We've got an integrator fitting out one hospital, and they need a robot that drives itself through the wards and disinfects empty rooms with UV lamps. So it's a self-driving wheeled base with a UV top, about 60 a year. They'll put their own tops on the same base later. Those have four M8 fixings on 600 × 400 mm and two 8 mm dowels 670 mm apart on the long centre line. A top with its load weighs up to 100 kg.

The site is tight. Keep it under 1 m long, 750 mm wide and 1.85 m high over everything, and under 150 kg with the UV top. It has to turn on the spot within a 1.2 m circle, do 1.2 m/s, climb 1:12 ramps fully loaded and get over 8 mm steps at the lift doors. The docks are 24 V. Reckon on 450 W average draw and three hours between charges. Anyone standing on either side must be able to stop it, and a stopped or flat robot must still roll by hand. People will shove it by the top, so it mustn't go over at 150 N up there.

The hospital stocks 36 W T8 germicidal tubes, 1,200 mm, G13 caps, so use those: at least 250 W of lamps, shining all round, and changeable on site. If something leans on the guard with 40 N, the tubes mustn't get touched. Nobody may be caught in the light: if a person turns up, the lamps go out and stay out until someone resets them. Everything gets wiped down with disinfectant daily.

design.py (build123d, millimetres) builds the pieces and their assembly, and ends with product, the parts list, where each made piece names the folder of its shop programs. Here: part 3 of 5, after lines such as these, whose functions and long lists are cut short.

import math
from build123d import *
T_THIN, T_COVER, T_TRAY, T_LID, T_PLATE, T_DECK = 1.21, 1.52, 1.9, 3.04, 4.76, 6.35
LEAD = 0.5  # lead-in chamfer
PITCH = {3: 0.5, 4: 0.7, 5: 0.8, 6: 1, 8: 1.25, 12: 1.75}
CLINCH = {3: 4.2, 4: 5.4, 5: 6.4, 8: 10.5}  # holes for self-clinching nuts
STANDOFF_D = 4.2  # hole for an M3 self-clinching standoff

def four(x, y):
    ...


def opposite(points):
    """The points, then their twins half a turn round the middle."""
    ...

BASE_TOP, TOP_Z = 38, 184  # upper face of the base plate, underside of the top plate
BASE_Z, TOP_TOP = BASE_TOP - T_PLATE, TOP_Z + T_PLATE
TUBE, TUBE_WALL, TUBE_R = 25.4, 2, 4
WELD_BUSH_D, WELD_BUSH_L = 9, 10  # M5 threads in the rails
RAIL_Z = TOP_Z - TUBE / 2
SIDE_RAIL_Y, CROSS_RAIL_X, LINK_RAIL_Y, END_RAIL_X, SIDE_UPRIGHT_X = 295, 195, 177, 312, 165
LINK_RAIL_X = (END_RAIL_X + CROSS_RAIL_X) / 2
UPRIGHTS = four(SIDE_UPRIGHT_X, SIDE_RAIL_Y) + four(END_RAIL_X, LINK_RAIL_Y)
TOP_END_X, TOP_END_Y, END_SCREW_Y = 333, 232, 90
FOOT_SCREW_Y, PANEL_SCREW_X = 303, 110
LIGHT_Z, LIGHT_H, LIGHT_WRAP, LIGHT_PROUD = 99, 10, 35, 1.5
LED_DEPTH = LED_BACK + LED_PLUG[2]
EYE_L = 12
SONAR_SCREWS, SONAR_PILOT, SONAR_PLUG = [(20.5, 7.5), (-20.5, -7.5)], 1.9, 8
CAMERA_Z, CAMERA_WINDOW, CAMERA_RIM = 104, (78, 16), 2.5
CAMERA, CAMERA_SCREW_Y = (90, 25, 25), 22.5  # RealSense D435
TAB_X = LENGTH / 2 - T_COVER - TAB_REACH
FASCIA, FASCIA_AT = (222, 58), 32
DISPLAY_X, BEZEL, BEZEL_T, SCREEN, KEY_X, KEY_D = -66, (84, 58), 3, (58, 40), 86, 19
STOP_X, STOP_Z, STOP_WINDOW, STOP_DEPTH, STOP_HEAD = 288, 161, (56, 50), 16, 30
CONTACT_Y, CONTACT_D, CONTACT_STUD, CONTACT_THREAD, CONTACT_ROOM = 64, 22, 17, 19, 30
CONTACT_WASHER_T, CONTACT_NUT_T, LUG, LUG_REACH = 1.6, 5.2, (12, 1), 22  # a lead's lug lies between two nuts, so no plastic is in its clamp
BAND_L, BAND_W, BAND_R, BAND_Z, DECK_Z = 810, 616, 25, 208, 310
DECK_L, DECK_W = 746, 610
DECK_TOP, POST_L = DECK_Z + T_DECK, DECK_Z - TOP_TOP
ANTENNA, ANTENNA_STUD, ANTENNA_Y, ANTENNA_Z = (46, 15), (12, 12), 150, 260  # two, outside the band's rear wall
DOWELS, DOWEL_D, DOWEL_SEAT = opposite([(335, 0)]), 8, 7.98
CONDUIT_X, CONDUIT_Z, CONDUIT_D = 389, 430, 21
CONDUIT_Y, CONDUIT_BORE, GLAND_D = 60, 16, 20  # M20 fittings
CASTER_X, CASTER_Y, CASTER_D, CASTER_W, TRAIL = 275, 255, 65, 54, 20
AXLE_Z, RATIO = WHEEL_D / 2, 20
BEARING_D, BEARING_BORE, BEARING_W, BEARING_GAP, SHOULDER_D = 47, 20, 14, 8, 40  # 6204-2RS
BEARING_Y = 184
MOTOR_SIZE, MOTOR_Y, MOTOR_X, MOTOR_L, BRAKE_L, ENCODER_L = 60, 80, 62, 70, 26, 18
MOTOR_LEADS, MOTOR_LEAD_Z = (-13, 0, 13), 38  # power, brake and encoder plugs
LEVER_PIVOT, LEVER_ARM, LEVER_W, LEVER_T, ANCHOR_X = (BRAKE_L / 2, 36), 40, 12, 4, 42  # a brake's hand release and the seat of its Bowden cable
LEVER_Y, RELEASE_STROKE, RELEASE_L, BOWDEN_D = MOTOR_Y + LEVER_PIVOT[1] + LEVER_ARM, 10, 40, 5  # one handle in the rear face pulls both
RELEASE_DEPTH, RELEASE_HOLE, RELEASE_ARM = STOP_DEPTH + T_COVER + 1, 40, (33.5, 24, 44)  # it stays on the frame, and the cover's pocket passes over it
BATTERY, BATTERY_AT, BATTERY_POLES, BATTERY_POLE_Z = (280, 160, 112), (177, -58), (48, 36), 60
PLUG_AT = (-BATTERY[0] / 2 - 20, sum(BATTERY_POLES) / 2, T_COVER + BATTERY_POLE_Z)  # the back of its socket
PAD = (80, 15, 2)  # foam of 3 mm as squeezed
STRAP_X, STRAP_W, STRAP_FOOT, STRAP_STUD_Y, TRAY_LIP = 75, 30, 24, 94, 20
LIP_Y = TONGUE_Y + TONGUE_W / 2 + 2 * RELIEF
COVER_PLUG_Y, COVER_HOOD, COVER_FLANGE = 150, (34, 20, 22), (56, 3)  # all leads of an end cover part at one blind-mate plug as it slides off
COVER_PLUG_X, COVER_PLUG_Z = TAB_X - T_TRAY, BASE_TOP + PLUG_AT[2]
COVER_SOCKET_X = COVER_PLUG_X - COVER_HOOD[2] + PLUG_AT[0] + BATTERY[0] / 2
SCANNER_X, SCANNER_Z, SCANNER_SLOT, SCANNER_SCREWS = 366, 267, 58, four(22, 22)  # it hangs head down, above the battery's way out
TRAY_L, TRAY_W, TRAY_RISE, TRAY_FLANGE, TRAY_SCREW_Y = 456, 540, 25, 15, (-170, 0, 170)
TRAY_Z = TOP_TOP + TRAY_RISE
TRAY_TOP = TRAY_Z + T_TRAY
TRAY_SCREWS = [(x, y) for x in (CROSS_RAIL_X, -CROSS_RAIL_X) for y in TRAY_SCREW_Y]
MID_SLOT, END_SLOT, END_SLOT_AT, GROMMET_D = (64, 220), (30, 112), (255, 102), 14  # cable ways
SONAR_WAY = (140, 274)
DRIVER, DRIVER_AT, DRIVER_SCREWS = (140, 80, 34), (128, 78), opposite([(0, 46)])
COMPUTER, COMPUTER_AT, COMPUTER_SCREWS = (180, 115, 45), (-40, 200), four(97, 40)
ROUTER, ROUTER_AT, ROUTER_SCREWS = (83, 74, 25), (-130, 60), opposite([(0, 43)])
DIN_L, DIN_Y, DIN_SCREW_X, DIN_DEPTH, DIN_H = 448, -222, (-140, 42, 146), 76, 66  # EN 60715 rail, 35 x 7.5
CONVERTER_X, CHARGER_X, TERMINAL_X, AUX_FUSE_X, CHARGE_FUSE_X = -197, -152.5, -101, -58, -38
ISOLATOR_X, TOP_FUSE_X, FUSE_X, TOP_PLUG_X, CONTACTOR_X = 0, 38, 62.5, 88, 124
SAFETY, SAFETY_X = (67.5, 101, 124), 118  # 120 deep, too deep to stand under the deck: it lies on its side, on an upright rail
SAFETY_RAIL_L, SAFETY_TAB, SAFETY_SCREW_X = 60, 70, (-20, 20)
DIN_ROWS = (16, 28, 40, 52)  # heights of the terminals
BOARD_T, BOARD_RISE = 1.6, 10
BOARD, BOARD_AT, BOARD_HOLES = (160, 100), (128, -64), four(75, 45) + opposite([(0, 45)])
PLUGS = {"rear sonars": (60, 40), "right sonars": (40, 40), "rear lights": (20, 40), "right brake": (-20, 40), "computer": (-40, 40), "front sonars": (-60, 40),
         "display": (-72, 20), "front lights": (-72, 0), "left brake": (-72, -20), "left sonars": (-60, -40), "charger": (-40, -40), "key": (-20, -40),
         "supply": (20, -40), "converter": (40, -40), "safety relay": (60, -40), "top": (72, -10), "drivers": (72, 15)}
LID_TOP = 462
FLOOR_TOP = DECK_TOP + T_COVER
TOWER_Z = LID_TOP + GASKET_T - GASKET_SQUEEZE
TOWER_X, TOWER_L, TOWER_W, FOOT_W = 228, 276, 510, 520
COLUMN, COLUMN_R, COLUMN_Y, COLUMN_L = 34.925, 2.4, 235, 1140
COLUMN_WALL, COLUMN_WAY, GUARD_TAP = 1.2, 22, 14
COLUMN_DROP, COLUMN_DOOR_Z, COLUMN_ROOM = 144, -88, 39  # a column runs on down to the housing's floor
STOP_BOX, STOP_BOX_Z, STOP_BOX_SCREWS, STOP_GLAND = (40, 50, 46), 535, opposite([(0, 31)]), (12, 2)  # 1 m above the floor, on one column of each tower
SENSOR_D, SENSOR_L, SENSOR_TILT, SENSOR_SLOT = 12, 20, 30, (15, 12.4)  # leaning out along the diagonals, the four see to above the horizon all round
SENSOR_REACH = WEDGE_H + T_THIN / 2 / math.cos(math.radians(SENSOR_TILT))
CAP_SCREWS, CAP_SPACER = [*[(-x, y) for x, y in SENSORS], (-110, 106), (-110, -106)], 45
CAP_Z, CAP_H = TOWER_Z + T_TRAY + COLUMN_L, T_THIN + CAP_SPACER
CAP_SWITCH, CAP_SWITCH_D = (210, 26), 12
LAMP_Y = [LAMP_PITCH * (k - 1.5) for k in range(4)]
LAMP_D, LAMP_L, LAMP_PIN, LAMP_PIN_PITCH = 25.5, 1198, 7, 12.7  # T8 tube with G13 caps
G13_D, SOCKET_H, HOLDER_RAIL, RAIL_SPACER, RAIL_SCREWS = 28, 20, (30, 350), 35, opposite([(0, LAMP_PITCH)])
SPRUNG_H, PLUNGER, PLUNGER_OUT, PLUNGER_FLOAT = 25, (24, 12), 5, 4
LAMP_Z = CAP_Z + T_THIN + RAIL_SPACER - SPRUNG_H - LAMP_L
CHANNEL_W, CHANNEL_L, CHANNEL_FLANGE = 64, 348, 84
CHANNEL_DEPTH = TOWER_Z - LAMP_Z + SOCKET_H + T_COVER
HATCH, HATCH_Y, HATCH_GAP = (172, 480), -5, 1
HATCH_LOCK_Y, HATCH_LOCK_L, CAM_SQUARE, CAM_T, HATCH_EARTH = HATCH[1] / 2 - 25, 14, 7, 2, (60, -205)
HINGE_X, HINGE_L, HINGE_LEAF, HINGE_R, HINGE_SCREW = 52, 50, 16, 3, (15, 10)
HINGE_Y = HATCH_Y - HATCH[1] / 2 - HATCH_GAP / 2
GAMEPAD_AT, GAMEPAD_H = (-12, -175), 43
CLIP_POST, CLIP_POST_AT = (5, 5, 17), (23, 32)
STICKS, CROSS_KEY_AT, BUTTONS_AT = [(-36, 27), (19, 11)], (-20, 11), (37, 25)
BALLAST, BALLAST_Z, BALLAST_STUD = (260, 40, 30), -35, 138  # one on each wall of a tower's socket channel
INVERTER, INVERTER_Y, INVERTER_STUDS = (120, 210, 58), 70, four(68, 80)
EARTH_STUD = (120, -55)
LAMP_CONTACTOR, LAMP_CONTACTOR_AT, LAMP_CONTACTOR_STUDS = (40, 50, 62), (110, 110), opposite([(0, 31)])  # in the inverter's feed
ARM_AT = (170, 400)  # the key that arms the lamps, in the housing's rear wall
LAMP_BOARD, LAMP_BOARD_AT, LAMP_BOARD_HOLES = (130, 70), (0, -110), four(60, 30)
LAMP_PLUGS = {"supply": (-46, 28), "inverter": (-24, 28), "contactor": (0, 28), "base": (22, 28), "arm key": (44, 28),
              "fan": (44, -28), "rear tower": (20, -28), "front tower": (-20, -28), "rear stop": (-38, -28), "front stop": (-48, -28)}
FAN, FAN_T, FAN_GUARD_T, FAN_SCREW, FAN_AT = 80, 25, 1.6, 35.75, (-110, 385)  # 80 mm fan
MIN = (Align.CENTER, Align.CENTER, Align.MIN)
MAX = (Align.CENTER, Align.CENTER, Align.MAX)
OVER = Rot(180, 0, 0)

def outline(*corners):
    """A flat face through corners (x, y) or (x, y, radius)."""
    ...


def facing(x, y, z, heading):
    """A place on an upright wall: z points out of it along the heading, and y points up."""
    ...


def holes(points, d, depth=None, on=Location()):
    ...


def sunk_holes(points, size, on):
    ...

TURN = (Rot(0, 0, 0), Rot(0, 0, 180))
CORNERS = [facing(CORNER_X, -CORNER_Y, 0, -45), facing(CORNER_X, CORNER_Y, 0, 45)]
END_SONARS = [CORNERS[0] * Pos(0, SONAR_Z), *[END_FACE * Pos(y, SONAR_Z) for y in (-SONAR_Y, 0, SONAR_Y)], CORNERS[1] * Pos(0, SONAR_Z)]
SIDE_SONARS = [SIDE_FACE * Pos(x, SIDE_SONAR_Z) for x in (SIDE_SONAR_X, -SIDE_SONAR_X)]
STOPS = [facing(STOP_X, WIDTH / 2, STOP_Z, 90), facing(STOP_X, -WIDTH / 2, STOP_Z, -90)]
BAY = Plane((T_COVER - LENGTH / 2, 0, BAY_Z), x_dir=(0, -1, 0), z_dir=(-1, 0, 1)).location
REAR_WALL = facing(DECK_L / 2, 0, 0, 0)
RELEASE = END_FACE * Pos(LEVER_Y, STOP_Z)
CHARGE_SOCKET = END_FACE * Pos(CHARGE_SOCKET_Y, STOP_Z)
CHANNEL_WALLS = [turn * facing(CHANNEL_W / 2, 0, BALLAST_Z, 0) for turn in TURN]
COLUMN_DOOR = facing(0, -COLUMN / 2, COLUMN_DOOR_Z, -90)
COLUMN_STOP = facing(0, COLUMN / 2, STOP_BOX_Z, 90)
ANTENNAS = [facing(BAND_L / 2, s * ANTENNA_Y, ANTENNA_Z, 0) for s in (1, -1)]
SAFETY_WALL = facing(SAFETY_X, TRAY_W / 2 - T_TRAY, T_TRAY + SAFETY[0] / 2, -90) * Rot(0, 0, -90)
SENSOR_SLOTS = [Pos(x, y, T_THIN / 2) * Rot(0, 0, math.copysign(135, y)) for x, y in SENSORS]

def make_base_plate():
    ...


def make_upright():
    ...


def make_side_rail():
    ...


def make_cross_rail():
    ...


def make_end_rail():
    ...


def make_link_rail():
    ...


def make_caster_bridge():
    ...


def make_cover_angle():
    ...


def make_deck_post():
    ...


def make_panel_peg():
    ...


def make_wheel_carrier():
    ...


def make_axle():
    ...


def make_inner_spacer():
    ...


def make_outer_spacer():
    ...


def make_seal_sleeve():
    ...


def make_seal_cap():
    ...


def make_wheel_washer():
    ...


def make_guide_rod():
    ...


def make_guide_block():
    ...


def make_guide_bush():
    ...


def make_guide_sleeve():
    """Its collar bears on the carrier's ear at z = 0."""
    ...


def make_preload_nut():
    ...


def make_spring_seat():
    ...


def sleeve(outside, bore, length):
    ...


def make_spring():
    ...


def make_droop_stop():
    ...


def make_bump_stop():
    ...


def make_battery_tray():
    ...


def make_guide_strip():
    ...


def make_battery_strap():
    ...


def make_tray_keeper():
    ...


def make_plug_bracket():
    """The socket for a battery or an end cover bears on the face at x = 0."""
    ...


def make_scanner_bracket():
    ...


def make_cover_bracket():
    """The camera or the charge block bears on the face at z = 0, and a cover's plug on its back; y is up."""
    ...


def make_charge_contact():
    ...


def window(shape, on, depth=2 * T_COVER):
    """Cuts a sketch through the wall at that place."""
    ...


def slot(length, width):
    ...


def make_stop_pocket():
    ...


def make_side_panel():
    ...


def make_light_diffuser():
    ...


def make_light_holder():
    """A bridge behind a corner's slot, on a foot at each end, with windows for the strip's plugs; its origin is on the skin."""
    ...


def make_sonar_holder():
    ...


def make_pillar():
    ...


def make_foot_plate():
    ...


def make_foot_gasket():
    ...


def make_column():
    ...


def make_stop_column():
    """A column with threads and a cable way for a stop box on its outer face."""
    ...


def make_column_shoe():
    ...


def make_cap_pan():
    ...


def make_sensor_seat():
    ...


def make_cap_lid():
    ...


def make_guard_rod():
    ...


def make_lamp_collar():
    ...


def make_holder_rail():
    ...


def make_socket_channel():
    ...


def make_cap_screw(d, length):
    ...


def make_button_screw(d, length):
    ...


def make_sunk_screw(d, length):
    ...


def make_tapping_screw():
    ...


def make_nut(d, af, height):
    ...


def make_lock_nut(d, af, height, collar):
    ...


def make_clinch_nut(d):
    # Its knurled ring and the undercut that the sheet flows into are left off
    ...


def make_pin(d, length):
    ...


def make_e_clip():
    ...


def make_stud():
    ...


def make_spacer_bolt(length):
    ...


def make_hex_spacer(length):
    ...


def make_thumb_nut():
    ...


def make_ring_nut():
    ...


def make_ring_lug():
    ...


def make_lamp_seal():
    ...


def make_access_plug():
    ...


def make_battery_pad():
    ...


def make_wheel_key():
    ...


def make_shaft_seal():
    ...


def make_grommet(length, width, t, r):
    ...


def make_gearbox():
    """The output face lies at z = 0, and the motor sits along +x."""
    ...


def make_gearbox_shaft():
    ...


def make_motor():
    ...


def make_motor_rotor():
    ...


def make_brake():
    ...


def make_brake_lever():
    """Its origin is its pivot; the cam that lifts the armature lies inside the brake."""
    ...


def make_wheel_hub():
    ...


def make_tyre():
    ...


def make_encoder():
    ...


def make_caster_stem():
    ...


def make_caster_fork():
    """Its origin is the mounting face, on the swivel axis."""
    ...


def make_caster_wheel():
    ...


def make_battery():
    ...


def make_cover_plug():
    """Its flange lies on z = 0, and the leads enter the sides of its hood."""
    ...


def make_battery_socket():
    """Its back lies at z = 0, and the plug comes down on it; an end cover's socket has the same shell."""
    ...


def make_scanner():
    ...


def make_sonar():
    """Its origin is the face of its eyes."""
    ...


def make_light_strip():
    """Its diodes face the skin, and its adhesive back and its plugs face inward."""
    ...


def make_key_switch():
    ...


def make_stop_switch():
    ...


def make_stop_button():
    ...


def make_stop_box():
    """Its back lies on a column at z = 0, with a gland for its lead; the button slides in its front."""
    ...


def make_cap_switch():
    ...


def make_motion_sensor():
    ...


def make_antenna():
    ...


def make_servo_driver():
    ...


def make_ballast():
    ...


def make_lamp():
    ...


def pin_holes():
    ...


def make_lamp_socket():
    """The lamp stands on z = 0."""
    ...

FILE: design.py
def make_sprung_socket():
    """Its plunger meets the lamp at z = 0."""
    with BuildPart() as socket:
        with Locations((0, 0, -PLUNGER_OUT)):
            Cylinder(G13_D / 2, SPRUNG_H - PLUNGER_OUT, align=MAX)
        holes([(0, 0)], PLUNGER[0] + 0.1, PLUNGER[1] + PLUNGER_FLOAT)
        holes([(0, 0)], 4, 8, Pos(0, 0, -SPRUNG_H))
    return socket.part


def make_socket_plunger():
    with BuildPart() as plunger:
        Cylinder(PLUNGER[0] / 2, PLUNGER[1], align=MAX)
        chamfer(plunger.edges().filter_by(GeomType.CIRCLE), LEAD)
        pin_holes()
    return plunger.part


def make_conduit_gland():
    with BuildPart() as gland:
        revolve(Plane.XZ * outline((CONDUIT_BORE / 2, -10), (GLAND_D / 2, -10), (GLAND_D / 2, 0), (13, 0), (13, 18), (CONDUIT_D / 2, 18), (CONDUIT_D / 2, 6), (CONDUIT_BORE / 2, 6)), Axis.Z)
    return gland.part


def make_conduit_elbow():
    """Its thread points to -z, through the wall at z = 0, and its socket to -y."""
    reach = CONDUIT_X - DECK_L / 2
    with BuildPart() as elbow:
        with BuildSketch():
            Circle(13)
            Circle(CONDUIT_BORE / 2, mode=Mode.SUBTRACT)
        revolve(axis=Axis((0, -reach, 0), (1, 0, 0)), revolution_arc=90)
        revolve(Plane.XZ * outline((CONDUIT_BORE / 2, -10), (GLAND_D / 2, -10), (GLAND_D / 2, 0), (CONDUIT_BORE / 2, 0)), Axis.Z)
        with BuildSketch(Plane.XZ.offset(reach)):
            with Locations((0, reach)):
                Circle(13)
                Circle(CONDUIT_D / 2, mode=Mode.SUBTRACT)
        extrude(amount=12)
    return elbow.part


def make_conduit():
    length = CONDUIT_Z - (CONDUIT_X - DECK_L / 2) - DECK_Z - 6
    ribs = [(CONDUIT_D / 2 - 1.5 * (k % 4 in (2, 3)), length * k / 97) for k in range(98)]
    with BuildPart() as conduit:
        revolve(Plane.XZ * outline((CONDUIT_BORE / 2, 0), *ribs, (CONDUIT_BORE / 2, length)), Axis.Z)
    return conduit.part


def hinge_leaf(side):
    """One leaf along the x axis, with its screw holes."""
    with Locations((0, side * (HINGE_LEAF + HINGE_R + 0.3) / 2, -HINGE_R)):
        Box(HINGE_L, HINGE_LEAF - HINGE_R - 0.3, 2, align=MIN)
    sunk_holes([(u * HINGE_SCREW[0], side * HINGE_SCREW[1]) for u in (-1, 1)], 3, Pos(0, 0, 2 - HINGE_R))


def knuckle(side, x, length):
    with Locations((x, 0, 0)):
        Cylinder(HINGE_R - 0.1, length, rotation=(0, 90, 0))
    with Locations((x, side * (HINGE_R + 1.5) / 2, -HINGE_R)):
        Box(length, HINGE_R + 0.5, 2, align=MIN)


def make_fixed_leaf():
    with BuildPart() as leaf:
        hinge_leaf(-1)
        for x in (-17.5, 17.5):
            knuckle(-1, x, 15)
        Cylinder(1.25, HINGE_L, rotation=(0, 90, 0))
    return leaf.part


def make_moving_leaf():
    with BuildPart() as leaf:
        hinge_leaf(1)
        knuckle(1, 0, 19.8)
        Cylinder(1.3, HINGE_L, rotation=(0, 90, 0), mode=Mode.SUBTRACT)
    return leaf.part


def make_gamepad():
    with BuildPart() as pad:
        with Locations((0, 20, 21)):
            Box(116, 60, 44)
        fillet(pad.edges(), 19)
        grip = outline((0, -17), (17, -17, 16.9), (21.5, 78, 19), (0, 78))
        for side in (1, -1):
            place = Pos(side * 60, -38, 15.5) * Rot(4, 0, side * 15)
            revolve(place * grip, Axis((place * Pos()).position, (place * Pos(0, 1, 0)).position - place.position))
        split(bisect_by=Plane.XY)
        with Locations((*BUTTONS_AT, GAMEPAD_H + 2.5)), PolarLocations(9, 4):
            Cylinder(4, 8, align=MAX)
        near = facing(0, -10, 21, -90)
        window(slot(16, 5), near * Pos(3, 0), 4)
        holes([(-14, 0)], 3.5, 8, near)
    return pad.part


def make_phone_clip():
    with BuildPart() as clip:
        extrude(Plane.YZ * outline((21, GAMEPAD_H), (34, GAMEPAD_H), (44, 52), (64, 96), (58, 99), (52, 99), (51, 95), (56, 93), (39, 55), (30, 50), (21, 50)), 17, both=True)
        extrude(Plane.XZ * outline((17, 0), (17, 84), (11, 90), (11, 100), (-11, 100), (-11, 90), (-17, 84), (-17, 0)), -70, mode=Mode.INTERSECT)
        with Locations((0, CLIP_POST_AT[1], GAMEPAD_H)):
            Box(2 * CLIP_POST_AT[0], CLIP_POST[1], 3, align=MIN)
            with GridLocations(2 * CLIP_POST_AT[0], 0, 2, 1):
                Box(*CLIP_POST, align=MIN)
    return clip.part


def make_thumb_stick():
    with BuildPart() as stick:
        revolve(Plane.XZ * outline((0, 0), (7, 0), (4, 4), (4, 8), (8, 9), (8, 13, 2), (0, 13)), Axis.Z)
    return stick.part


def make_cross_key():
    with BuildPart() as key:
        with BuildSketch(), PolarLocations(0, 2, angular_range=180):
            RectangleRounded(18, 6, 1)
        extrude(amount=3)
    return key.part


# ---- Places

def at(points, z, turn=Location()):
    return [Pos(x, y, z) * turn for x, y in points]


def each(places, *more):
    """Every one of the further places, on each of the first."""
    return [place * other for place in places for other in more]

MODULES = each(TURN, Pos(0, 0, AXLE_Z))  # right, left


def on_axle(y):
    return each(MODULES, Pos(0, y, 0) * Rot(-90, 0, 0))


def on_motor(x):
    return each(MODULES, Pos(MOTOR_X + x, MOTOR_Y, 0))


CASTERS = four(CASTER_X, CASTER_Y)
PACKS = each(TURN, Pos(*BATTERY_AT, BASE_TOP))
BATTERY_SOCKETS, COVER_SOCKETS = each(PACKS, facing(*PLUG_AT, 0)), each(TURN, facing(COVER_SOCKET_X, COVER_PLUG_Y, COVER_PLUG_Z, 0))
PLUG_TABS = each(TURN, facing(TAB_X, COVER_PLUG_Y, COVER_PLUG_Z, 0) * Rot(0, 0, 180))
COVER_PLUGS = each(PLUG_TABS, Pos(0, 0, -T_TRAY) * OVER)
SONARS = each(TURN, *END_SONARS) + each(TURN, *SIDE_SONARS)
LIGHTS = each(each(TURN, *CORNERS), Pos(0, LIGHT_Z))
TABS = each(TURN, facing(TAB_X, 0, CAMERA_Z, 0))  # rear, front
DISPLAY, KEY = BAY * Pos(DISPLAY_X, FASCIA_AT), BAY * Pos(KEY_X, FASCIA_AT)
POCKETS, RELEASE_POCKET, RELEASE_SEAT = each(STOPS, Pos(0, 0, -STOP_DEPTH)), RELEASE * Pos(0, 0, -STOP_DEPTH), RELEASE * Pos(0, 0, -RELEASE_DEPTH)
SAFETY_RAIL, ARM_SWITCH = Pos(0, 0, TRAY_Z) * SAFETY_WALL, REAR_WALL * Pos(*ARM_AT)
SCANNERS = each(TURN, Pos(SCANNER_X, 0, SCANNER_Z) * OVER)
CONTACTS = each([TABS[0]], *at(opposite([(CONTACT_Y, 0)]), 0))
LEVERS = each(on_motor(MOTOR_L), Pos(*LEVER_PIVOT))
LUG_Z = -CONTACT_WASHER_T - CONTACT_NUT_T - LUG[1]
HATCH_LOCK, HATCH_STUD = Pos(0, HATCH_Y + HATCH_LOCK_Y, LID_TOP), (HATCH_EARTH[0], HATCH_Y + HATCH_EARTH[1])
ON_HATCH = Pos(*GAMEPAD_AT, LID_TOP)
TOWERS = each(TURN, Pos(-TOWER_X, 0, TOWER_Z))  # front, rear
COLUMNS = each(TOWERS, *each(TURN, Pos(0, COLUMN_Y, T_TRAY)))
COLUMN_STOPS = each(COLUMNS[1::2], COLUMN_STOP)  # left on the front tower, right on the rear one
CAPS, BALLASTS = each(TOWERS, Pos(0, 0, CAP_Z - TOWER_Z)), each(TOWERS, *CHANNEL_WALLS)
LAMPS = [(0, y) for y in LAMP_Y]
CAP_SWITCHES = each(CAPS, facing(-TOWER_L / 2, *CAP_SWITCH, 180))
SENSOR_AXES = each(each(CAPS, *SENSOR_SLOTS), Rot(0, 180 - SENSOR_TILT, 0))
MOTION_SENSORS = each(SENSOR_AXES, Pos(0, 0, SENSOR_REACH))
LAMP_TOPS = each(TOWERS, *at(LAMPS, LAMP_Z + LAMP_L - TOWER_Z, OVER))
HINGES = at([(-HINGE_X, HINGE_Y), (HINGE_X, HINGE_Y)], LID_TOP + HINGE_R)
BOARD_Z, LAMP_BOARD_Z = TRAY_Z + BOARD_RISE, DECK_TOP + BOARD_RISE
BEHIND = Pos(0, 0, -T_COVER) * OVER


# ---- Cables

def cable(d, colour, *corners, first=(), last=(), radius=0):
    """A cable that runs straight from corner to corner, with bends of over three diameters' radius."""
    points = [Vector(c) for c in corners]
    ways = [(b - a).normalized() for a, b in zip(points, points[1:])]
    run = [(points[0], ways[0])]
    for corner, a, b in zip(points[1:], ways, ways[1:]):
        reach = (radius or 3.2 * d) * math.tan(math.radians(a.get_angle(b)) / 2)
        run += [(corner - a * reach, a), (corner + b * reach, b)]
    run.append((points[-1], ways[-1]))
    return {"d": d, "finish": f"{colour} rubber", "through": [*first, *[["frame", [round(v, 2) for v in p], [round(v, 3) for v in way]] for p, way in run], *last]}


def over(start, end, z, along="x"):
    """Corners that rise from the last of start to the height z, cross, and come down on the first of end."""
    (ax, ay, _), (bx, by, _) = start[-1], end[0]
    corner = [(bx, ay, z) if along == "x" else (ax, by, z)] if along else []
    return [*start, (ax, ay, z), *corner, (bx, by, z), *end]


def spot(place, *local):
    return tuple((place * Pos(*local)).position)


def turned(turn, *points):
    return [spot(turn, *p) for p in points]


def terminal(x, row):
    return x, DIN_Y + DIN_DEPTH / 2, TRAY_TOP + DIN_ROWS[row]


def top_terminal(x):
    return [(x, DIN_Y + 30, TRAY_TOP + DIN_H - 8)]


def safety_terminal(k, z):
    """The k-th terminal in the safety relay's end, and its lead's way up to the height z."""
    x, y, low = SAFETY_X + SAFETY[1] / 2, TRAY_W / 2 - SAFETY[2] + 14 + 9 * k, TRAY_TOP + SAFETY[0] / 2
    return [(x + 20, y, z), (x + 20, y, low), (x, y, low)]


def to_safety(start, k, z, *by):
    """Corners that rise from the last of start to the height z, and pass the places in by on their way to the safety relay."""
    return [*start, *[(x, y, z) for x, y, *_ in (start[-1], *by)], *safety_terminal(k, z)]


def hood(u, v, x):
    """A place on the rear cover's plug: across and up from its middle, and inward from its flange."""
    return COVER_PLUG_X - x, COVER_PLUG_Y + u, COVER_PLUG_Z + v


def from_socket(turn, u, v, riser):
    """From a pin of an end cover's socket to the foot of a riser in the end slot."""
    _, y, z = hood(u, v, 0)
    return turned(turn, (COVER_SOCKET_X, y, z), (COVER_SOCKET_X - 34, y, z), (*riser, z))


def jumper(a, b, out):
    return [a, (a[0], a[1] + out, a[2]), (b[0], b[1] + out, b[2]), b]


def plug(name, pin=0):
    """A socket of the control board, or the pin that lies so far from its middle."""
    x, y = PLUGS[name]
    x, y = (x, y + pin) if abs(x) > 70 else (x + pin, y)
    return [(BOARD_AT[0] + x, BOARD_AT[1] + y, BOARD_Z + BOARD_T)]


def lamp_plug(name):
    return [(LAMP_BOARD_AT[0] + LAMP_PLUGS[name][0], LAMP_BOARD_AT[1] + LAMP_PLUGS[name][1], LAMP_BOARD_Z + BOARD_T)]


def driver_plug(turn, y, end=1):
    return turned(turn, (DRIVER_AT[0] + end * (DRIVER[0] / 2 - 12), DRIVER_AT[1] + y, TRAY_TOP + DRIVER[2] + 5))


def computer_port(x):
    y = COMPUTER_AT[1] - COMPUTER[1] / 2 - 6
    return [(COMPUTER_AT[0] + x, y - 16, TRAY_TOP + 22), (COMPUTER_AT[0] + x, y, TRAY_TOP + 22)]


def router_port(x, y):
    return [(ROUTER_AT[0] + 22 * x, ROUTER_AT[1] + 18 * y, TRAY_TOP + ROUTER[2] + 4)]


def chain(a, b, depth):
    """From the plug on the back of one skin unit to that of the next."""
    return [spot(a, 5, 0, -depth), spot(a, 5, 0, -depth - 14), spot(b, -5, 0, -depth - 14), spot(b, -5, 0, -depth)]


def power_cables():
    face, pole_z = BATTERY_AT[0] + PLUG_AT[0], BASE_TOP + PLUG_AT[2]
    out = []
    for side, rows in ((1, (3, 2)), (-1, (2, 3))):
        for pole, row, colour in zip(BATTERY_POLES, rows, ("red", "black")):
            y, end = side * (BATTERY_AT[1] + pole), terminal(ISOLATOR_X - 5 * side, row)
            out.append(cable(6.5, colour, (side * face, y, pole_z), (end[0], y, pole_z), (end[0], y, end[2]), end))
    riser, supply, fused = END_SLOT_AT[0] - 8, plug("supply")[0], terminal(AUX_FUSE_X, 1)
    return out + [
        cable(6.5, "red", *jumper(terminal(ISOLATOR_X - 20, 3), terminal(TERMINAL_X + 24, 3), 24)),
        cable(6.5, "black", *jumper(terminal(ISOLATOR_X - 20, 2), terminal(TERMINAL_X + 24, 2), 24)),
        cable(6.5, "red", *over(top_terminal(TERMINAL_X + 22), top_terminal(FUSE_X + 5), 298, None)),
        cable(6.5, "red", *jumper(terminal(FUSE_X, 0), terminal(CONTACTOR_X - 6, 0), 24)),
        cable(6.5, "black", *jumper(terminal(TERMINAL_X + 24, 1), terminal(CONTACTOR_X - 12, 1), 30)),
        cable(8, "orange", *over(top_terminal(CONTACTOR_X + 11), driver_plug(TURN[0], -25), 301, "y")),
        cable(8, "orange", *over(top_terminal(CONTACTOR_X - 11), driver_plug(TURN[1], -25), 301, "y")),
        cable(4, "red", *over(top_terminal(FUSE_X - 5), top_terminal(AUX_FUSE_X), 292, None)),
        cable(4, "red", fused, (fused[0], -142, fused[2]), (supply[0], -142, fused[2]), (*supply[:2], fused[2]), supply),
        cable(3, "black", *jumper(terminal(TERMINAL_X - 24, 0), terminal(AUX_FUSE_X, 0), 36)),
        cable(4, "red", *over(plug("converter"), top_terminal(CONVERTER_X + 11), 287, None)),
        cable(4, "red", *over(top_terminal(CONVERTER_X - 11), computer_port(-60), 292, "y")),
        cable(3, "red", *over(top_terminal(CONVERTER_X), router_port(1, -1), 286, None)),
        cable(4.5, "red", *over(from_socket(TURN[0], -10.5, 4, (riser, 64)), top_terminal(CHARGER_X + 11), 294)),
        cable(4.5, "black", *over(from_socket(TURN[0], -5, 4, (riser, 72)), top_terminal(CHARGER_X - 11), 294)),
        cable(7, "black", *over(from_socket(TURN[0], 2, 4, (riser, 92)), top_terminal(CHARGER_X + 4), 301)),
        cable(4.5, "red", *jumper(terminal(CHARGER_X - 4, 3), terminal(CHARGE_FUSE_X + 4, 3), 18)),
        cable(4.5, "red", *over(top_terminal(CHARGE_FUSE_X), top_terminal(TERMINAL_X - 5), 289, None)),
        cable(4.5, "red", *over(top_terminal(CONTACTOR_X), top_terminal(TOP_FUSE_X), 298, None)),
        cable(4.5, "black", *jumper(terminal(CHARGER_X + 8, 2), terminal(TERMINAL_X + 10, 2), 18)),
        cable(3, "grey", *over(plug("charger"), top_terminal(CHARGER_X - 4), 284, None)),
        cable(4.5, "red", *jumper(terminal(TOP_FUSE_X, 2), terminal(TOP_PLUG_X - 5, 2), 18)),
        cable(4.5, "black", *jumper(terminal(CONTACTOR_X + 14, 2), terminal(TOP_PLUG_X + 5, 2), 18)),
        *[cable(4, "yellow", *to_safety(driver_plug(turn, -25, -1), k, z, *by)) for turn, k, z, by in zip(TURN, (1, 0), (286, 289), ([(110, 167)], [(100, 20)]))],
        cable(3, "yellow", *to_safety(top_terminal(CONTACTOR_X + 19), 3, 284, (212, -150), (212, 185))),
        cable(3, "yellow", *to_safety(plug("safety relay"), 2, 284, (208, -80), (208, 176))),
        cable(3, "yellow", *top_terminal(TOP_PLUG_X + 7), (TOP_PLUG_X + 7, DIN_Y + 30, 288), (125, -168, 288), (220, -150, 288), (220, 110, 288), (220, 170, 279), (220, 241, 279),
              *safety_terminal(9, 279)),
    ]


def drive_cables(turn, side):
    """Each lead leaves its plug along the motor and sweeps up through the middle slot; the sweep is its slack."""
    plugs = (MOTOR_X + MOTOR_L - 32, MOTOR_X + MOTOR_L + BRAKE_L / 2 - 7, MOTOR_X + MOTOR_L + BRAKE_L + 1)
    out, port = [], TRAY_TOP + DRIVER[2] - 8
    for k, (d, colour) in enumerate(((7, "orange"), (3, "grey"), (5, "green"))):
        y = MOTOR_Y + MOTOR_LEADS[k]
        first = [[f"{side} carrier", list(spot(turn, plugs[k], y, AXLE_Z + MOTOR_LEAD_Z)), list(spot(turn, -1, 0, 0))]]
        rise = turned(turn, (20, y, TOP_Z - 4))
        way = over(rise, plug(f"{side} brake"), 272, None) if k == 1 else rise + turned(turn, (20, y, port), (DRIVER_AT[0] - DRIVER[0] / 2 - 6, y, port))
        out.append(cable(d, colour, *way, first=first))
    return out


def release_cables():
    """The Bowden cables from the brakes' levers to the handle; the left one crosses above the batteries."""
    low, high, x = TOP_Z - TUBE - 12, TOP_Z - 14, MOTOR_X + MOTOR_L
    end, nipple = (spot(RELEASE_SEAT, 0, 0, -depth)[0] for depth in (RELEASE_L, 4 + RELEASE_STROKE))
    ways = ([(END_RAIL_X - 12, LEVER_Y + 3, low)],
            [(-200, -LEVER_Y, low), (-150, -LEVER_Y, low), (-90, -LEVER_Y, high), (-40, -LEVER_Y, high), (60, LEVER_Y - 3, high), (120, LEVER_Y - 3, high), (170, LEVER_Y - 3, low)])
    out = []
    for turn, side, way in zip(TURN, ("right", "left"), ways):
        y, ahead = way[-1][1], list(spot(turn, 1, 0, 0))
        first = [[f"{side} {body}", list(spot(turn, x + along, LEVER_Y, AXLE_Z)), ahead] for body, along in (("release", LEVER_PIVOT[0] + LEVER_T / 2), ("carrier", ANCHOR_X + 4))]
        first += [["frame", [-240, -LEVER_Y, round((AXLE_Z + low) / 2)], [0, 0, 1]]] * (side == "left")
        last = [["release handle", [nipple, y, STOP_Z + 2], [1, 0, 0]]]
        out.append(cable(BOWDEN_D, "black", *way, (340, y, low), (370, y, STOP_Z + 2), (end, y, STOP_Z + 2), first=first, last=last, radius=30))
    return out + [cable(3, "yellow", *to_safety([(end, LEVER_Y - 6, STOP_Z - 7), (END_SLOT_AT[0], LEVER_Y - 6, STOP_Z - 7)], 6, 284, (232, 170), (232, 212)))]


def end_cables(turn, end, side, port):
    """Scanner, sonars and lights of one end, and the sonars of one side, whose lead has a loop for taking the panel off."""
    riser, scan_z, eye, lamp = END_SLOT_AT[0] + 7, SCANNER_Z - 12, EYE_L + SONAR_PLUG, LED_DEPTH
    sonars, sides, lights = each([turn], *END_SONARS), each([turn], *SIDE_SONARS), each(each([turn], *CORNERS), Pos(0, LIGHT_Z))
    network, outputs = (turned(turn, (SCANNER_X + x, -42, scan_z), (SCANNER_X + x, y, scan_z), (300, y, z)) for x, y, z in ((-3, -62, 278), (3, -72, 297)))
    to, (k, *by) = router_port(*port)[0], {"rear": (5, (300, 140), (226, 160), (226, 203)), "front": (7, (-280, 72), (-200, 223))}[end]
    under, inside = hood(10, -COVER_HOOD[1] / 2, 17), spot(END_SONARS[-1], 5, 0, -eye - 14)
    across = [chain(*each(lights, Pos(0, lane)), lamp) for lane in (1.5, -1.5)]
    feeds = [[spot(CORNERS[1], 5, LIGHT_Z + lane, -depth) for depth in (lamp, lamp + 14)] + [hood(u, lane - 4, 19) for u in (40, COVER_HOOD[0] / 2)] for lane in (1.5, -1.5)]
    (x, y, z), (way_x, way_y) = spot(SIDE_SONARS[1], -5, 0, -eye), SONAR_WAY
    loop = [(x, y, z), (x, way_y, z), (way_x - 42, way_y, 150), (way_x - 20, way_y, 150), (way_x - 20, way_y, 55), (way_x, way_y, 55)]
    return [
        cable(4.5, "blue", *network, (*to[:2], network[-1][2]), to),
        cable(4.5, "yellow", *outputs, *[(*p, 297) for p in by], *safety_terminal(k, 297)),
        *[cable(3, "grey", *chain(a, b, eye)) for a, b in zip(sonars, sonars[1:])],
        cable(3, "grey", *turned(turn, spot(END_SONARS[-1], 5, 0, -eye), inside, (*under[:2], inside[2]), under)),
        cable(3, "grey", *over(from_socket(turn, 1, -4, (riser, 139)), plug(f"{end} sonars"), 268)),
        *[cable(2, colour, *way[:2], *turned(turn, (412, -200, z), (412, 200, z)), *way[2:]) for colour, way, z in zip(("red", "black"), across, (81.5, 78.5))],
        *[cable(2, colour, *turned(turn, *way)) for colour, way in zip(("red", "black"), feeds)],
        *[cable(2, colour, *over(from_socket(turn, u, -4, (riser, COVER_PLUG_Y + u - 14)), plug(f"{end} lights", pin), z))
          for colour, u, pin, z in (("red", -3, -1.25, 264), ("black", -6, 1.25, 261))],
        cable(3, "grey", *chain(sides[1], sides[0], eye)),
        cable(3, "grey", *over(turned(turn, *loop), plug(f"{side} sonars"), 290, None)),
    ]


def cover_cables():
    """The other leads that are tied inside the end covers, from each unit to its cover's plug."""
    side, top, level = COVER_HOOD[0] / 2, COVER_HOOD[1] / 2, 33
    plus, minus = (spot(contact, 0, LUG_REACH, LUG_Z + LUG[1] / 2) for contact in CONTACTS)
    inlet, lens = spot(CHARGE_SOCKET, 0, 0, -30), (-TAB_X - CAMERA[2] / 2, -CAMERA[0] / 2, CAMERA_Z)
    right, left = ([spot(place, 0, 0, -34), (STOP_X, s * 252, STOP_Z), (377, s * 252, STOP_Z)] for place, s in zip(POCKETS, (1, -1)))
    screen, key = spot(DISPLAY, -25, 0, -T_COVER - 26), spot(KEY, 0, 0, -46)
    return [
        cable(4.5, "red", *over([plus], [hood(-52, 4, 6), hood(-side, 4, 6)], 142, None)),
        cable(4.5, "black", *over([minus], [hood(-44, -4, 12), hood(-side, -4, 12)], 149, None)),
        cable(7, "black", inlet, (394, *inlet[1:]), hood(-50, level, 19), hood(-9, level, 17), hood(-9, top, 17)),
        cable(5, "yellow", *right, hood(65, STOP_Z - COVER_PLUG_Z, 11), hood(65, 4, 11), hood(side, 4, 11)),
        cable(5, "yellow", *left, (440, -195, 181), (440, 112, 181), hood(-34, level, 8), hood(4, level, 8), hood(4, top, 8)),
        cable(4, "black", lens, (lens[0], -80, CAMERA_Z), *turned(TURN[1], hood(-45, 4, 9), hood(-side, 4, 9))),
        cable(4, "grey", spot(DISPLAY, -25, 0, -T_COVER - 8), screen, *turned(TURN[1], hood(-200, 40, 42), hood(-50, 40, 42), hood(-25, level, 15), hood(0, level, 15), hood(0, top, 15))),
        cable(5, "red", spot(KEY, 0, 0, T_THIN - 28), key, *turned(TURN[1], hood(-40, -4, 17), hood(-side, -4, 17))),
    ]


def control_cables():
    near, far = END_SLOT_AT[0] - 8, END_SLOT_AT[0] + 7
    return [
        cable(4, "black", *over(from_socket(TURN[1], 2, 4, (near, 92)), computer_port(20), 282)),
        cable(4, "grey", *over(from_socket(TURN[1], 9, 4, (near, 106)), plug("display"), 274, None)),
        cable(4, "red", *over(from_socket(TURN[1], -10, 4, (far, 76)), plug("key"), 278, None)),
        cable(3, "yellow", *to_safety(from_socket(TURN[1], -4, 4, (far, 88)), 8, 293, (-215, -20), (-215, 230))),
        cable(6, "yellow", *to_safety(from_socket(TURN[0], 10, 4, (near, 112)), 4, 290, (228, 150), (228, 194))),
        cable(4, "violet", *over(plug("drivers"), driver_plug(TURN[0], 0), 274, None)),
        cable(4, "violet", *over(driver_plug(TURN[0], 25), driver_plug(TURN[1], 0), 284, None)),
        cable(4, "grey", *over(plug("computer"), computer_port(60), 276, "y")),
        cable(4.5, "blue", *over(router_port(1, 1), computer_port(-20), 272, None)),
    ]


def antenna_cables():
    """Each coaxial lead hangs in a loop behind its antenna, so that the deck lifts 200 mm before it is unplugged."""
    out, high, low = [], DECK_Z - 3, TRAY_TOP + 6
    for antenna, s in zip(ANTENNAS, (1, -1)):
        (x, y, z), port = spot(antenna, 0, 0, -ANTENNA_STUD[1]), router_port(0, s)
        out.append(cable(3, "black", *over(port, [(318, y, low), (x - 20, y, low), (x - 20, y, z), (x, y, z)], high, None)))
    return out


def top_cables():
    bend, down, level = CONDUIT_X - DECK_L / 2, 335, FLOOR_TOP + 48
    side, out = INVERTER[0] / 2, [cable(5, "grey", *over(plug("top"), top_terminal(TOP_PLUG_X), 292, None))]
    (u, v), half, top = LAMP_CONTACTOR_AT, LAMP_CONTACTOR[0] / 2, FLOOR_TOP + LAMP_CONTACTOR[2]
    for k, d, colour in ((-1, 4.5, "black"), (1, 4.5, "red"), (0, 5, "grey")):
        (x, _, z), y = (start := terminal(TOP_PLUG_X + 6 * k, 3)), CONDUIT_Y + 4.9 * k
        through = [start, (x, -140, z), (300, -140, z), (300, y, z), (CONDUIT_X, y, z), (CONDUIT_X, y, CONDUIT_Z), (down, y, CONDUIT_Z)]
        feed = [(down, y, level), (side, y, level)] if k < 0 else [(down, y, level), (220, y, level), (170, v, level), (u + half, v, level)]
        out.append(cable(d, colour, *([*through, *feed] if k else over(through, lamp_plug("base"), level + 18, "y")), radius=bend))
    (x, y, z), key = lamp_plug("inverter")[0], spot(ARM_SWITCH, 0, 0, -28)
    out += [cable(4.5, "red", (u - half, v, level), (side, v, level)),
            cable(4, "grey", (x, INVERTER_Y - INVERTER[1] / 2, z + 25), (x, y, z + 25), (x, y, z)),
            cable(3, "red", *over([(u + 10, v, top)], lamp_plug("supply"), top + 24, None)),
            cable(4, "yellow", *over([(u - 10, v - 15, top)], lamp_plug("contactor"), top + 16, None)),
            cable(3, "yellow", key, (322, *key[1:]), (322, key[1], level - 12), (322, -60, level - 12), (*lamp_plug("arm key")[0][:2], level - 12), *lamp_plug("arm key"))]
    x, y, z = lamp_plug("supply")[0]
    out.append(cable(3, "black", (x + 3, INVERTER_Y - INVERTER[1] / 2, z + 25), (x + 3, y, z + 25), (x + 3, y, z)))
    fan = spot(REAR_WALL, FAN_AT[0] + FAN / 2, FAN_AT[1], -T_COVER - FAN_T / 2)
    x, y, z = lamp_plug("fan")[0]
    out.append(cable(3, "black", fan, (fan[0], -40, fan[2]), (x + 30, -40, fan[2]), (x, y, fan[2]), (x, y, z)))
    (x, y), z, earth = EARTH_STUD, FLOOR_TOP + 30, (*EARTH_STUD, DECK_TOP + 10)
    loop = [["hatch", [*HATCH_STUD, LID_TOP - 10], [0, 0, -1]], ["frame", [HATCH_STUD[0], HATCH_STUD[1] + 40, z], [0, 1, 0]]]
    out += [cable(3, "green", (side, -20, z), (x, -20, z), (x, y, z), earth),
            cable(3, "green", (x, y, LID_TOP - 10), (x, y, level + 40), (x, y - 40, level + 40), (x, y - 40, z), (x, y, z), earth),
            cable(3, "green", (HATCH_STUD[0], -150, z), (HATCH_STUD[0], y, z), (x, y, z), earth, first=loop)]
    for tower, cap, switch, sensors, end in zip(TOWERS, CAPS, CAP_SWITCHES, (MOTION_SENSORS[:2], MOTION_SENSORS[2:]), ("front", "rear")):
        door, foot, socket = T_TRAY + COLUMN_DOOR_Z, LAMP_Z - SOCKET_H / 2 - TOWER_Z, LAMP_Z + LAMP_L + SOCKET_H / 2 - TOWER_Z
        middle, face, under, low, outlet = (CHANNEL_W + BALLAST[2]) / 2, CHANNEL_W / 2 + BALLAST[2], BALLAST_Z - BALLAST[1] / 2, level - TOWER_Z, TOWER_X - side
        out += [cable(5, "white", *turned(tower, (face, 5, BALLAST_Z), (120, 5, BALLAST_Z), (120, 5, low), (outlet, 5, low))),
                cable(3, "green", *turned(tower, (0, 0, T_COVER - CHANNEL_DEPTH - 10), (0, 0, low), (outlet, 0, low))),
                cable(5, "white", *turned(tower, *over([(middle, 20, under)], [(-middle, 20, under)], door, None)))]
        for y in LAMP_Y:
            s, outer = math.copysign(1, y), abs(y) > 100
            way, lane, tail = 2 * outer - 1, 8 * outer - 4, BALLAST[0] / 2 * s
            x = way * (middle + 7)
            bottom = [(way * 22, 181 * s, foot)] if outer else [(way * 24, 181 * s, foot), (way * 24, y + 24 * s, foot)]
            lower = [(x, tail, BALLAST_Z - 15), (x, 181 * s, foot), *bottom, (way * 10, y + 10 * s, foot)]
            upper = [(x, tail, BALLAST_Z + 10), (x, 150 * s, BALLAST_Z + 10), (x, 150 * s, door - 3), (lane, 190 * s, door - 3), (lane, COLUMN_Y * s, door - 3), (lane, COLUMN_Y * s, socket)]
            reach = [(lane, 195 * s, socket), (0, 185 * s, socket), (0, y + 14 * s, socket)] if outer else [(-30, 190 * s, socket), (-30, y, socket), (-14, y, socket)]
            out += [cable(3, "white", *turned(tower, *lower)), cable(3, "white", *turned(tower, *upper, *reach))]
        (near_in, near_out), (far_out, far_in) = ([[spot(sensor, 0, lane, -SENSOR_L - depth) for depth in (0, 18)] for lane in (2, -2)] for sensor in sensors)
        (x, y, z), stop, stop_z = lamp_plug(f"{end} tower")[0], lamp_plug(f"{end} stop")[0], T_TRAY + STOP_BOX_Z
        out += [cable(3, "black", spot(switch, 0, 0, -18), spot(switch, 0, 0, -36), *far_in[::-1]),
                cable(3, "black", *far_out, *near_in[::-1]),
                cable(3, "black", *near_out, spot(cap, 0, COLUMN_Y + 5, 32), *turned(tower, (0, COLUMN_Y + 5, door + 5), (0, 160, door + 5)), (x, y, TOWER_Z + door + 5), (x, y, z)),
                cable(3, "yellow", *turned(tower, (0, STOP_GLAND[1] - COLUMN_Y - COLUMN / 2, stop_z), (0, -COLUMN_Y - 3, stop_z), (0, -COLUMN_Y - 3, door + 5), (0, -160, door + 5)),
                      (*stop[:2], TOWER_Z + door + 5), stop)]
    return out


# ---- Words for the product

def copies(name, *numbers):
    return [f"{name}-{n}" for n in numbers]


def run_of(name, first, last):
    return copies(name, *range(first, last + 1))


def share(name, k, count):
    """The k-th lot of count copies."""
    return run_of(name, (k - 1) * count + 1, k * count)


def put(names, way=None, travel=60):
    names = [names] if isinstance(names, str) else names
    return {"put": names, **({"from": [round(v, 4) for v in way], "travel": travel} if way else {})}


def group(name, way, travel, *steps):
    return [{"group": name, "steps": list(steps)}, put(f"@{name}", way, travel)]


def joined(names, other, how):
    return [[name, other, how] for name in names]


def made(name, material, finish, **more):
    return {name: {"folder": name.lower().replace(" ", "_"), "material": material, "finish": finish, **more}}


def thread(male, d, start, end, pitch=None):
    return {"male": male, "d": d, "pitch": pitch or PITCH[d], "from": list(start), "to": list(end)}


def unit(name, finish, material, grams, *threads, **more):
    return {"bought": name, "finish": finish, "material": material, "grams": grams, **({"threads": list(threads)} if threads else {}), **more}


def panel_nut(d, pitch, height, grams):
    return unit(f"panel nut M{d}x{pitch}", "nickel", "brass C360", grams, thread(False, d, (0, 0, 0), (0, 0, height), pitch))


UP, DOWN = (0, 0, 1), (0, 0, -1)
GEARMOTOR_PARTS = ("Gearbox", "Gearbox shaft", "Motor", "Motor rotor", "Brake", "Brake lever", "Encoder")


def outward(place, sign=1):
    return tuple(Plane(place).z_dir * sign)


def drive_steps(k):
    s = 3 - 2 * k
    out, back = (0, s, 0), (0, -s, 0)
    sleeves = [step for n in (2 * k - 1, 2 * k) for step in group(f"sleeve {n}", UP, 60, put(f"Guide sleeve-{n}"), put(f"Guide bush-{n}", UP), put(f"Guide bush-{n + 4}", DOWN))]
    steps = [put(f"Wheel carrier-{k}"), *sleeves, put(share("Preload nut", k, 2), UP, 80), put(share("Preload nut", k + 2, 2), UP, 80),
             put([f"Bearing outer ring-{k}", f"Bearing inner ring-{k}"], out, 90), put(f"Axle-{k}", back, 130), put([f"Inner spacer-{k}", f"Outer spacer-{k}"], out, 90),
             put([f"Bearing outer ring-{k + 2}", f"Bearing inner ring-{k + 2}"], out, 90), put([f"{name}-{k}" for name in GEARMOTOR_PARTS], back), put(f"Seal sleeve-{k}", out),
             *group(f"seal cap {k}", out, 60, put(f"Seal cap-{k}"), put(f"Shaft seal-{k}", out, 20)), put(share("Gearbox screw", k, 4), out, 150),
             *[{"put": share("Gearbox nut", 2 * k + n, 2), "path": [[0, -9 * s, 0], [x * s, 0, 0]]} for n, x in ((-1, 180), (0, -60))],
             {"put": [f"Wheel key-{k}"], "path": [[10 * s, 0, 0], [0, 50 * s, 0]]},
             put([f"Wheel hub-{k}", f"Tyre-{k}"], out),
             put(f"Wheel washer-{k}", out, 20), put(f"Wheel screw-{k}", out, 40), put(share("Spring", k, 2), UP, 80)]
    for n in (2 * k - 1, 2 * k):
        steps += group(f"guide {n}", UP, 160, put(f"Guide rod-{n}"), put(f"Seat clip-{n}", (-1, 0, 0), 20), put(f"Spring seat-{n}", DOWN, 145), put(f"Bump stop-{n}", DOWN, 140))
    return group(f"drive {k}", UP, 250, *steps, put(share("Droop stop", k, 2), DOWN))


def socket_steps(k):
    """The two batteries' sockets, then those of the end covers."""
    place, name = (BATTERY_SOCKETS + COVER_SOCKETS)[k - 1], f"Battery socket-{k}" if k <= 2 else f"Cover socket-{k - 2}"
    return [*group(f"socket {k}", UP, 170, put(f"Plug bracket-{k}"), put(name, outward(place), 20), put(share("Plug screw", k, 2), outward(place, -1), 20)),
            put(share("Plug bracket screw", k, 2), UP, 160)]


def cover_plug_steps(k):
    inward = outward(COVER_PLUGS[k - 1])
    return [put(f"Cover plug-{k}", inward, 30), put(share("Cover plug screw", k, 2), inward, 30),
            {"put": share("Cover plug nut", k, 2), "path": [[-8 * round(inward[0]), 0, 0], [0, 0, -80]]}]


def battery_steps(k):
    out, back = outward(BATTERY_SOCKETS[k - 1]), outward(BATTERY_SOCKETS[k - 1], -1)
    straps = [s for n in (1, 2) for s in group(f"strap {2 * k - 2 + n}", UP, 130, put(f"Battery strap-{2 * k - 2 + n}"), put(f"Battery pad-{4 * k - 4 + n}", DOWN, 130))]
    return group(f"battery {k}", out, 450, put(f"Battery tray-{k}"), put(share("Strap stud", k, 4), DOWN, 20), put(f"Tongue nut-{k}", back, 20),
                 put(copies("Battery pad", 4 * k - 1, 4 * k), UP, 30), put(f"Battery-{k}", UP), *straps, put(share("Strap nut", k, 4), UP, 130))


def sonar_steps(numbers):
    steps = []
    for n in numbers:
        inward, name = outward(SONARS[n - 1], -1), f"Sonar-{n}" if n <= 10 else f"Side sonar-{n - 10}"
        steps += group(f"sonar {n}", inward, 40, put(f"Sonar holder-{n}"), put(name, inward, 25), put(share("Sonar screw", n, 2), inward, 15))
    return steps


def light_steps(numbers):
    steps = []
    for n in numbers:
        out = outward(LIGHTS[n - 1])
        steps += [put(f"Light diffuser-{n}", out, 50), {"group": f"light {n}", "steps": [put(f"Light holder-{n}"), put(f"Light strip-{n}", out, 50)]},
                  {"put": [f"@light {n}"], "path": [[round(-10 * v, 2) for v in out], [0, 0, -100]]}]
    return steps


def sensor_steps(n):
    out, back = outward(SENSOR_AXES[n - 1]), outward(SENSOR_AXES[n - 1], -1)
    return [*group(f"sensor {n}", out, 30, put(f"Motion sensor-{n}"), put(f"Sensor seat-{2 * n - 1}", back, 25)), put(f"Sensor seat-{2 * n}", back), put(f"Sensor nut-{n}", back)]


def stop_steps(k):
    return [put([f"Stop switch-{k}", f"Stop button-{k}"], outward(STOPS[k - 1]), 70), put(f"Stop nut-{k}", outward(STOPS[k - 1], -1), 45)]


def tower_steps(k):
    """A tower is built, wired and given its lamps lying on the bench."""
    out, back = outward(CAP_SWITCHES[k - 1]), outward(CAP_SWITCHES[k - 1], -1)
    guards, side = share("Guard rod", k, 8), outward(COLUMN_STOPS[k - 1])
    ballasts = [step for n in (2 * k - 1, 2 * k) for step in (put(share("Ballast stud", n, 2), outward(BALLASTS[n - 1], -1), 20), put(f"Lamp ballast-{n}", outward(BALLASTS[n - 1])),
                                                               put(share("Ballast nut", n, 2), outward(BALLASTS[n - 1])))]
    return group(f"tower {k}", UP, 170, put(f"Foot plate-{k}"), put([f"Column-{k}", f"Stop column-{k}"], UP, 160), put(share("Stop bush", k, 2), side),
                 put(f"Cap pan-{k}", UP), put(share("Cap grommet", k, 2), UP), put([f"Stop box-{k}", f"Stop head-{k}"], side), put(share("Stop box screw", k, 2), side),
                 *[put(f"Column grommet-{n}", outward(COLUMNS[n - 1] * COLUMN_DOOR), 20) for n in (2 * k - 1, 2 * k)],
                 put(share("Lamp collar", k, 4), UP), put(share("Collar nut", k, 4), DOWN), put(share("Lamp collar", k + 2, 4), DOWN), put(share("Collar nut", k + 2, 4), UP),
                 put(share("Lamp seal", k, 4), UP, 20), put(share("Lamp seal", k + 2, 4), DOWN, 20),
                 put(guards[:4], out, 100), put(guards[4:], back, 100), put(share("Guard screw", k + 2, 8), UP),
                 *group(f"sockets {k}", DOWN, 80, put(f"Socket channel-{k}"), put(f"Earth stud-{k}", UP, 80), put(f"Earth nut-{k}", DOWN), *ballasts,
                        put(share("Lamp socket", k, 4), UP, 80), put(share("Socket screw", k, 4), DOWN)),
                 put(share("Guard screw", k, 8), DOWN, 90), put(f"Cap switch-{k}", out), put(f"Cap switch nut-{k}", back, 25),
                 *sensor_steps(2 * k - 1), *sensor_steps(2 * k), put(share("Rail spacer", k, 2), UP), put(share("Rail screw", k, 2), DOWN, 30),
                 put(share("Lamp", k, 4), UP, 1260),
                 *group(f"holder rail {k}", UP, 60, put(f"Holder rail-{k}"), *[put([f"Sprung socket-{n}", f"Socket plunger-{n}"], DOWN) for n in range(4 * k - 3, 4 * k + 1)],
                        put(share("Socket screw", k + 2, 4), UP)),
                 put(share("Rail screw", k + 2, 2), UP))


if __name__ == "__main__":
    button = {size: make_button_screw(*size) for size in ((3, 5), (3, 8), (3, 10), (3, 12), (4, 6), (4, 8), (4, 10), (4, 12), (4, 35), (5, 8), (5, 10), (5, 12), (6, 16))}
    upright, side_rail, cross_rail, end_rail, link_rail = make_upright(), make_side_rail(), make_cross_rail(), make_end_rail(), make_link_rail()
    caster_bridge, cover_angle, caster_stem, caster_fork = make_caster_bridge(), make_cover_angle(), make_caster_stem(), make_caster_fork()
    caster_wheel, wheel_carrier, guide_bush, axle = make_caster_wheel(), make_wheel_carrier(), make_guide_bush(), make_axle()
    inner_spacer, outer_spacer, seal_sleeve, seal_cap = make_inner_spacer(), make_outer_spacer(), make_seal_sleeve(), make_seal_cap()

    shaft_seal, gearbox, gearbox_shaft, motor, motor_rotor = make_shaft_seal(), make_gearbox(), make_gearbox_shaft(), make_motor(), make_motor_rotor()
    brake, encoder, wheel_key, wheel_hub, tyre = make_brake(), make_encoder(), make_wheel_key(), make_wheel_hub(), make_tyre()
    wheel_washer, guide_rod, guide_block, droop_stop = make_wheel_washer(), make_guide_rod(), make_guide_block(), make_droop_stop()
    bump_stop, spring, spring_seat, battery_tray, battery = make_bump_stop(), make_spring(), make_spring_seat(), make_battery_tray(), make_battery()
    battery_strap, scanner_bracket, scanner, charge_contact = make_battery_strap(), make_scanner_bracket(), make_scanner(), make_charge_contact()
    deck_post, servo_driver, stop_pocket, stop_switch = make_deck_post(), make_servo_driver(), make_stop_pocket(), make_stop_switch()
    stop_button, side_panel, light_diffuser, light_strip = make_stop_button(), make_side_panel(), make_light_diffuser(), make_light_strip()
    sonar_holder, sonar, tapping_screw, stud, ballast = make_sonar_holder(), make_sonar(), make_tapping_screw(), make_stud(), make_ballast()
    pillar, fixed_leaf, moving_leaf, guide_strip, cover_bracket = make_pillar(), make_fixed_leaf(), make_moving_leaf(), make_guide_strip(), make_cover_bracket()
    brake_lever, ring_lug, motion_sensor, lamp_seal, holder_rail = make_brake_lever(), make_ring_lug(), make_motion_sensor(), make_lamp_seal(), make_holder_rail()
    foot_gasket, access_plug, thumb_stick, rail_spacer = make_foot_gasket(), make_access_plug(), make_thumb_stick(), make_hex_spacer(RAIL_SPACER)
    foot_plate, column, cap_pan, lamp_collar, guard_rod = make_foot_plate(), make_column(), make_cap_pan(), make_lamp_collar(), make_guard_rod()
    socket_channel, lamp_socket, lamp, cap_switch, cap_lid = make_socket_channel(), make_lamp_socket(), make_lamp(), make_cap_switch(), make_cap_lid()
    sunk_3x8, sunk_5x10, sunk_8x20, sunk_8x25 = (make_sunk_screw(*size) for size in ((3, 8), (5, 10), (8, 20), (8, 25)))
    panel_peg, tray_keeper, plug_bracket, column_shoe = make_panel_peg(), make_tray_keeper(), make_plug_bracket(), make_column_shoe()
    battery_pad, battery_socket, cap_spacer = make_battery_pad(), make_battery_socket(), make_hex_spacer(CAP_SPACER)
    cap_5x100, cap_8x20, cap_8x40, dowel = make_cap_screw(5, 100), make_cap_screw(8, 20), make_cap_screw(8, 40), make_pin(DOWEL_D, 12)
    clinch_3, clinch_4, clinch_5, clinch_8 = (make_clinch_nut(d) for d in CLINCH)
    nut_4, nut_5, nut_6, nut_12 = make_lock_nut(4, 7, 3.2, 1.8), make_lock_nut(5, 8, 4.7, 1.5), make_lock_nut(6, 10, 5.2, 1.8), make_lock_nut(12, 18, 10.8, 3.6)
    guide_sleeve, preload_nut, e_clip, light_holder, sensor_seat = make_guide_sleeve(), make_preload_nut(), make_e_clip(), make_light_holder(), make_sensor_seat()
    cover_plug, antenna, key_switch, sprung_socket, socket_plunger = make_cover_plug(), make_antenna(), make_key_switch(), make_sprung_socket(), make_socket_plunger()
    nut_3, washer_12, weld_bush = make_lock_nut(3, 5.5, 2.4, 1.6), sleeve(24, 13, 2.5), sleeve(WELD_BUSH_D, 5, WELD_BUSH_L)
    nut_22, nut_20, nut_19, nut_switch = make_nut(22, 26, 4), make_nut(GLAND_D, 24, 5), make_nut(KEY_D, 22, 3), make_nut(CAP_SWITCH_D, 14, 3)
    ring_nut, thumb_nut, plain_nut, washer_6 = make_ring_nut(), make_thumb_nut(), make_nut(6, 10, CONTACT_NUT_T), sleeve(12, 6.4, CONTACT_WASHER_T)
    outer_ring, inner_ring = sleeve(BEARING_D, 29.2, BEARING_W), sleeve(28.6, BEARING_BORE, BEARING_W)
    standoff, tray_spacer = sleeve(STANDOFF_D, 3, BOARD_RISE), make_spacer_bolt(TRAY_RISE)
    end_grommet, round_grommet = make_grommet(*END_SLOT, T_PLATE, 12), make_grommet(GROMMET_D, GROMMET_D, T_PLATE, GROMMET_D / 2)
    column_grommet = make_grommet(COLUMN_WAY, COLUMN_WAY, T_THIN, COLUMN_WAY / 2)
    stop_column, stop_box, stop_bush = make_stop_column(), make_stop_box(), sleeve(WELD_BUSH_D, 4, WELD_BUSH_L)
    bearings = on_axle(BEARING_Y) + on_axle(BEARING_Y + BEARING_W + BEARING_GAP)
    pad_places = [facing(s * BATTERY[0] / 2, y, TRAY_LIP - PAD[1] / 2, heading) for s, y, heading in ((1, (LIP_Y + BATTERY[1] / 2) / 2, 0), (-1, 0, 180))]
    rail_screws = [SAFETY_RAIL * Pos(x, 0) for x in SAFETY_SCREW_X]
    collars = each(TOWERS, *at(LAMPS, T_TRAY)) + each(CAPS, *at(LAMPS, 0, OVER))

    assembly = Compound(children=[
        Pos(0, 0, BASE_Z) * make_base_plate(),  # Base plate-1
        *[p * upright for p in at(UPRIGHTS, BASE_TOP)],  # Upright
        *[p * side_rail for p in each(TURN, Pos(0, SIDE_RAIL_Y, RAIL_Z))],  # Side rail
        *[p * cross_rail for p in each(TURN, Pos(CROSS_RAIL_X, 0, RAIL_Z) * Rot(0, 0, 90))],  # Cross rail
        *[p * end_rail for p in each(TURN, Pos(END_RAIL_X, 0, RAIL_Z) * Rot(0, 0, 90))],  # End rail
        *[p * link_rail for p in each(TURN, *at([(LINK_RAIL_X, LINK_RAIL_Y), (LINK_RAIL_X, -LINK_RAIL_Y)], RAIL_Z))],  # Link rail
        *[p * weld_bush for p in at(four(PANEL_SCREW_X, SIDE_RAIL_Y) + TRAY_SCREWS + four(END_RAIL_X, END_SCREW_Y), TOP_Z - WELD_BUSH_L)],  # Weld bush
        *[p * caster_bridge for p in at(CASTERS, BASE_TOP)],  # Caster bridge
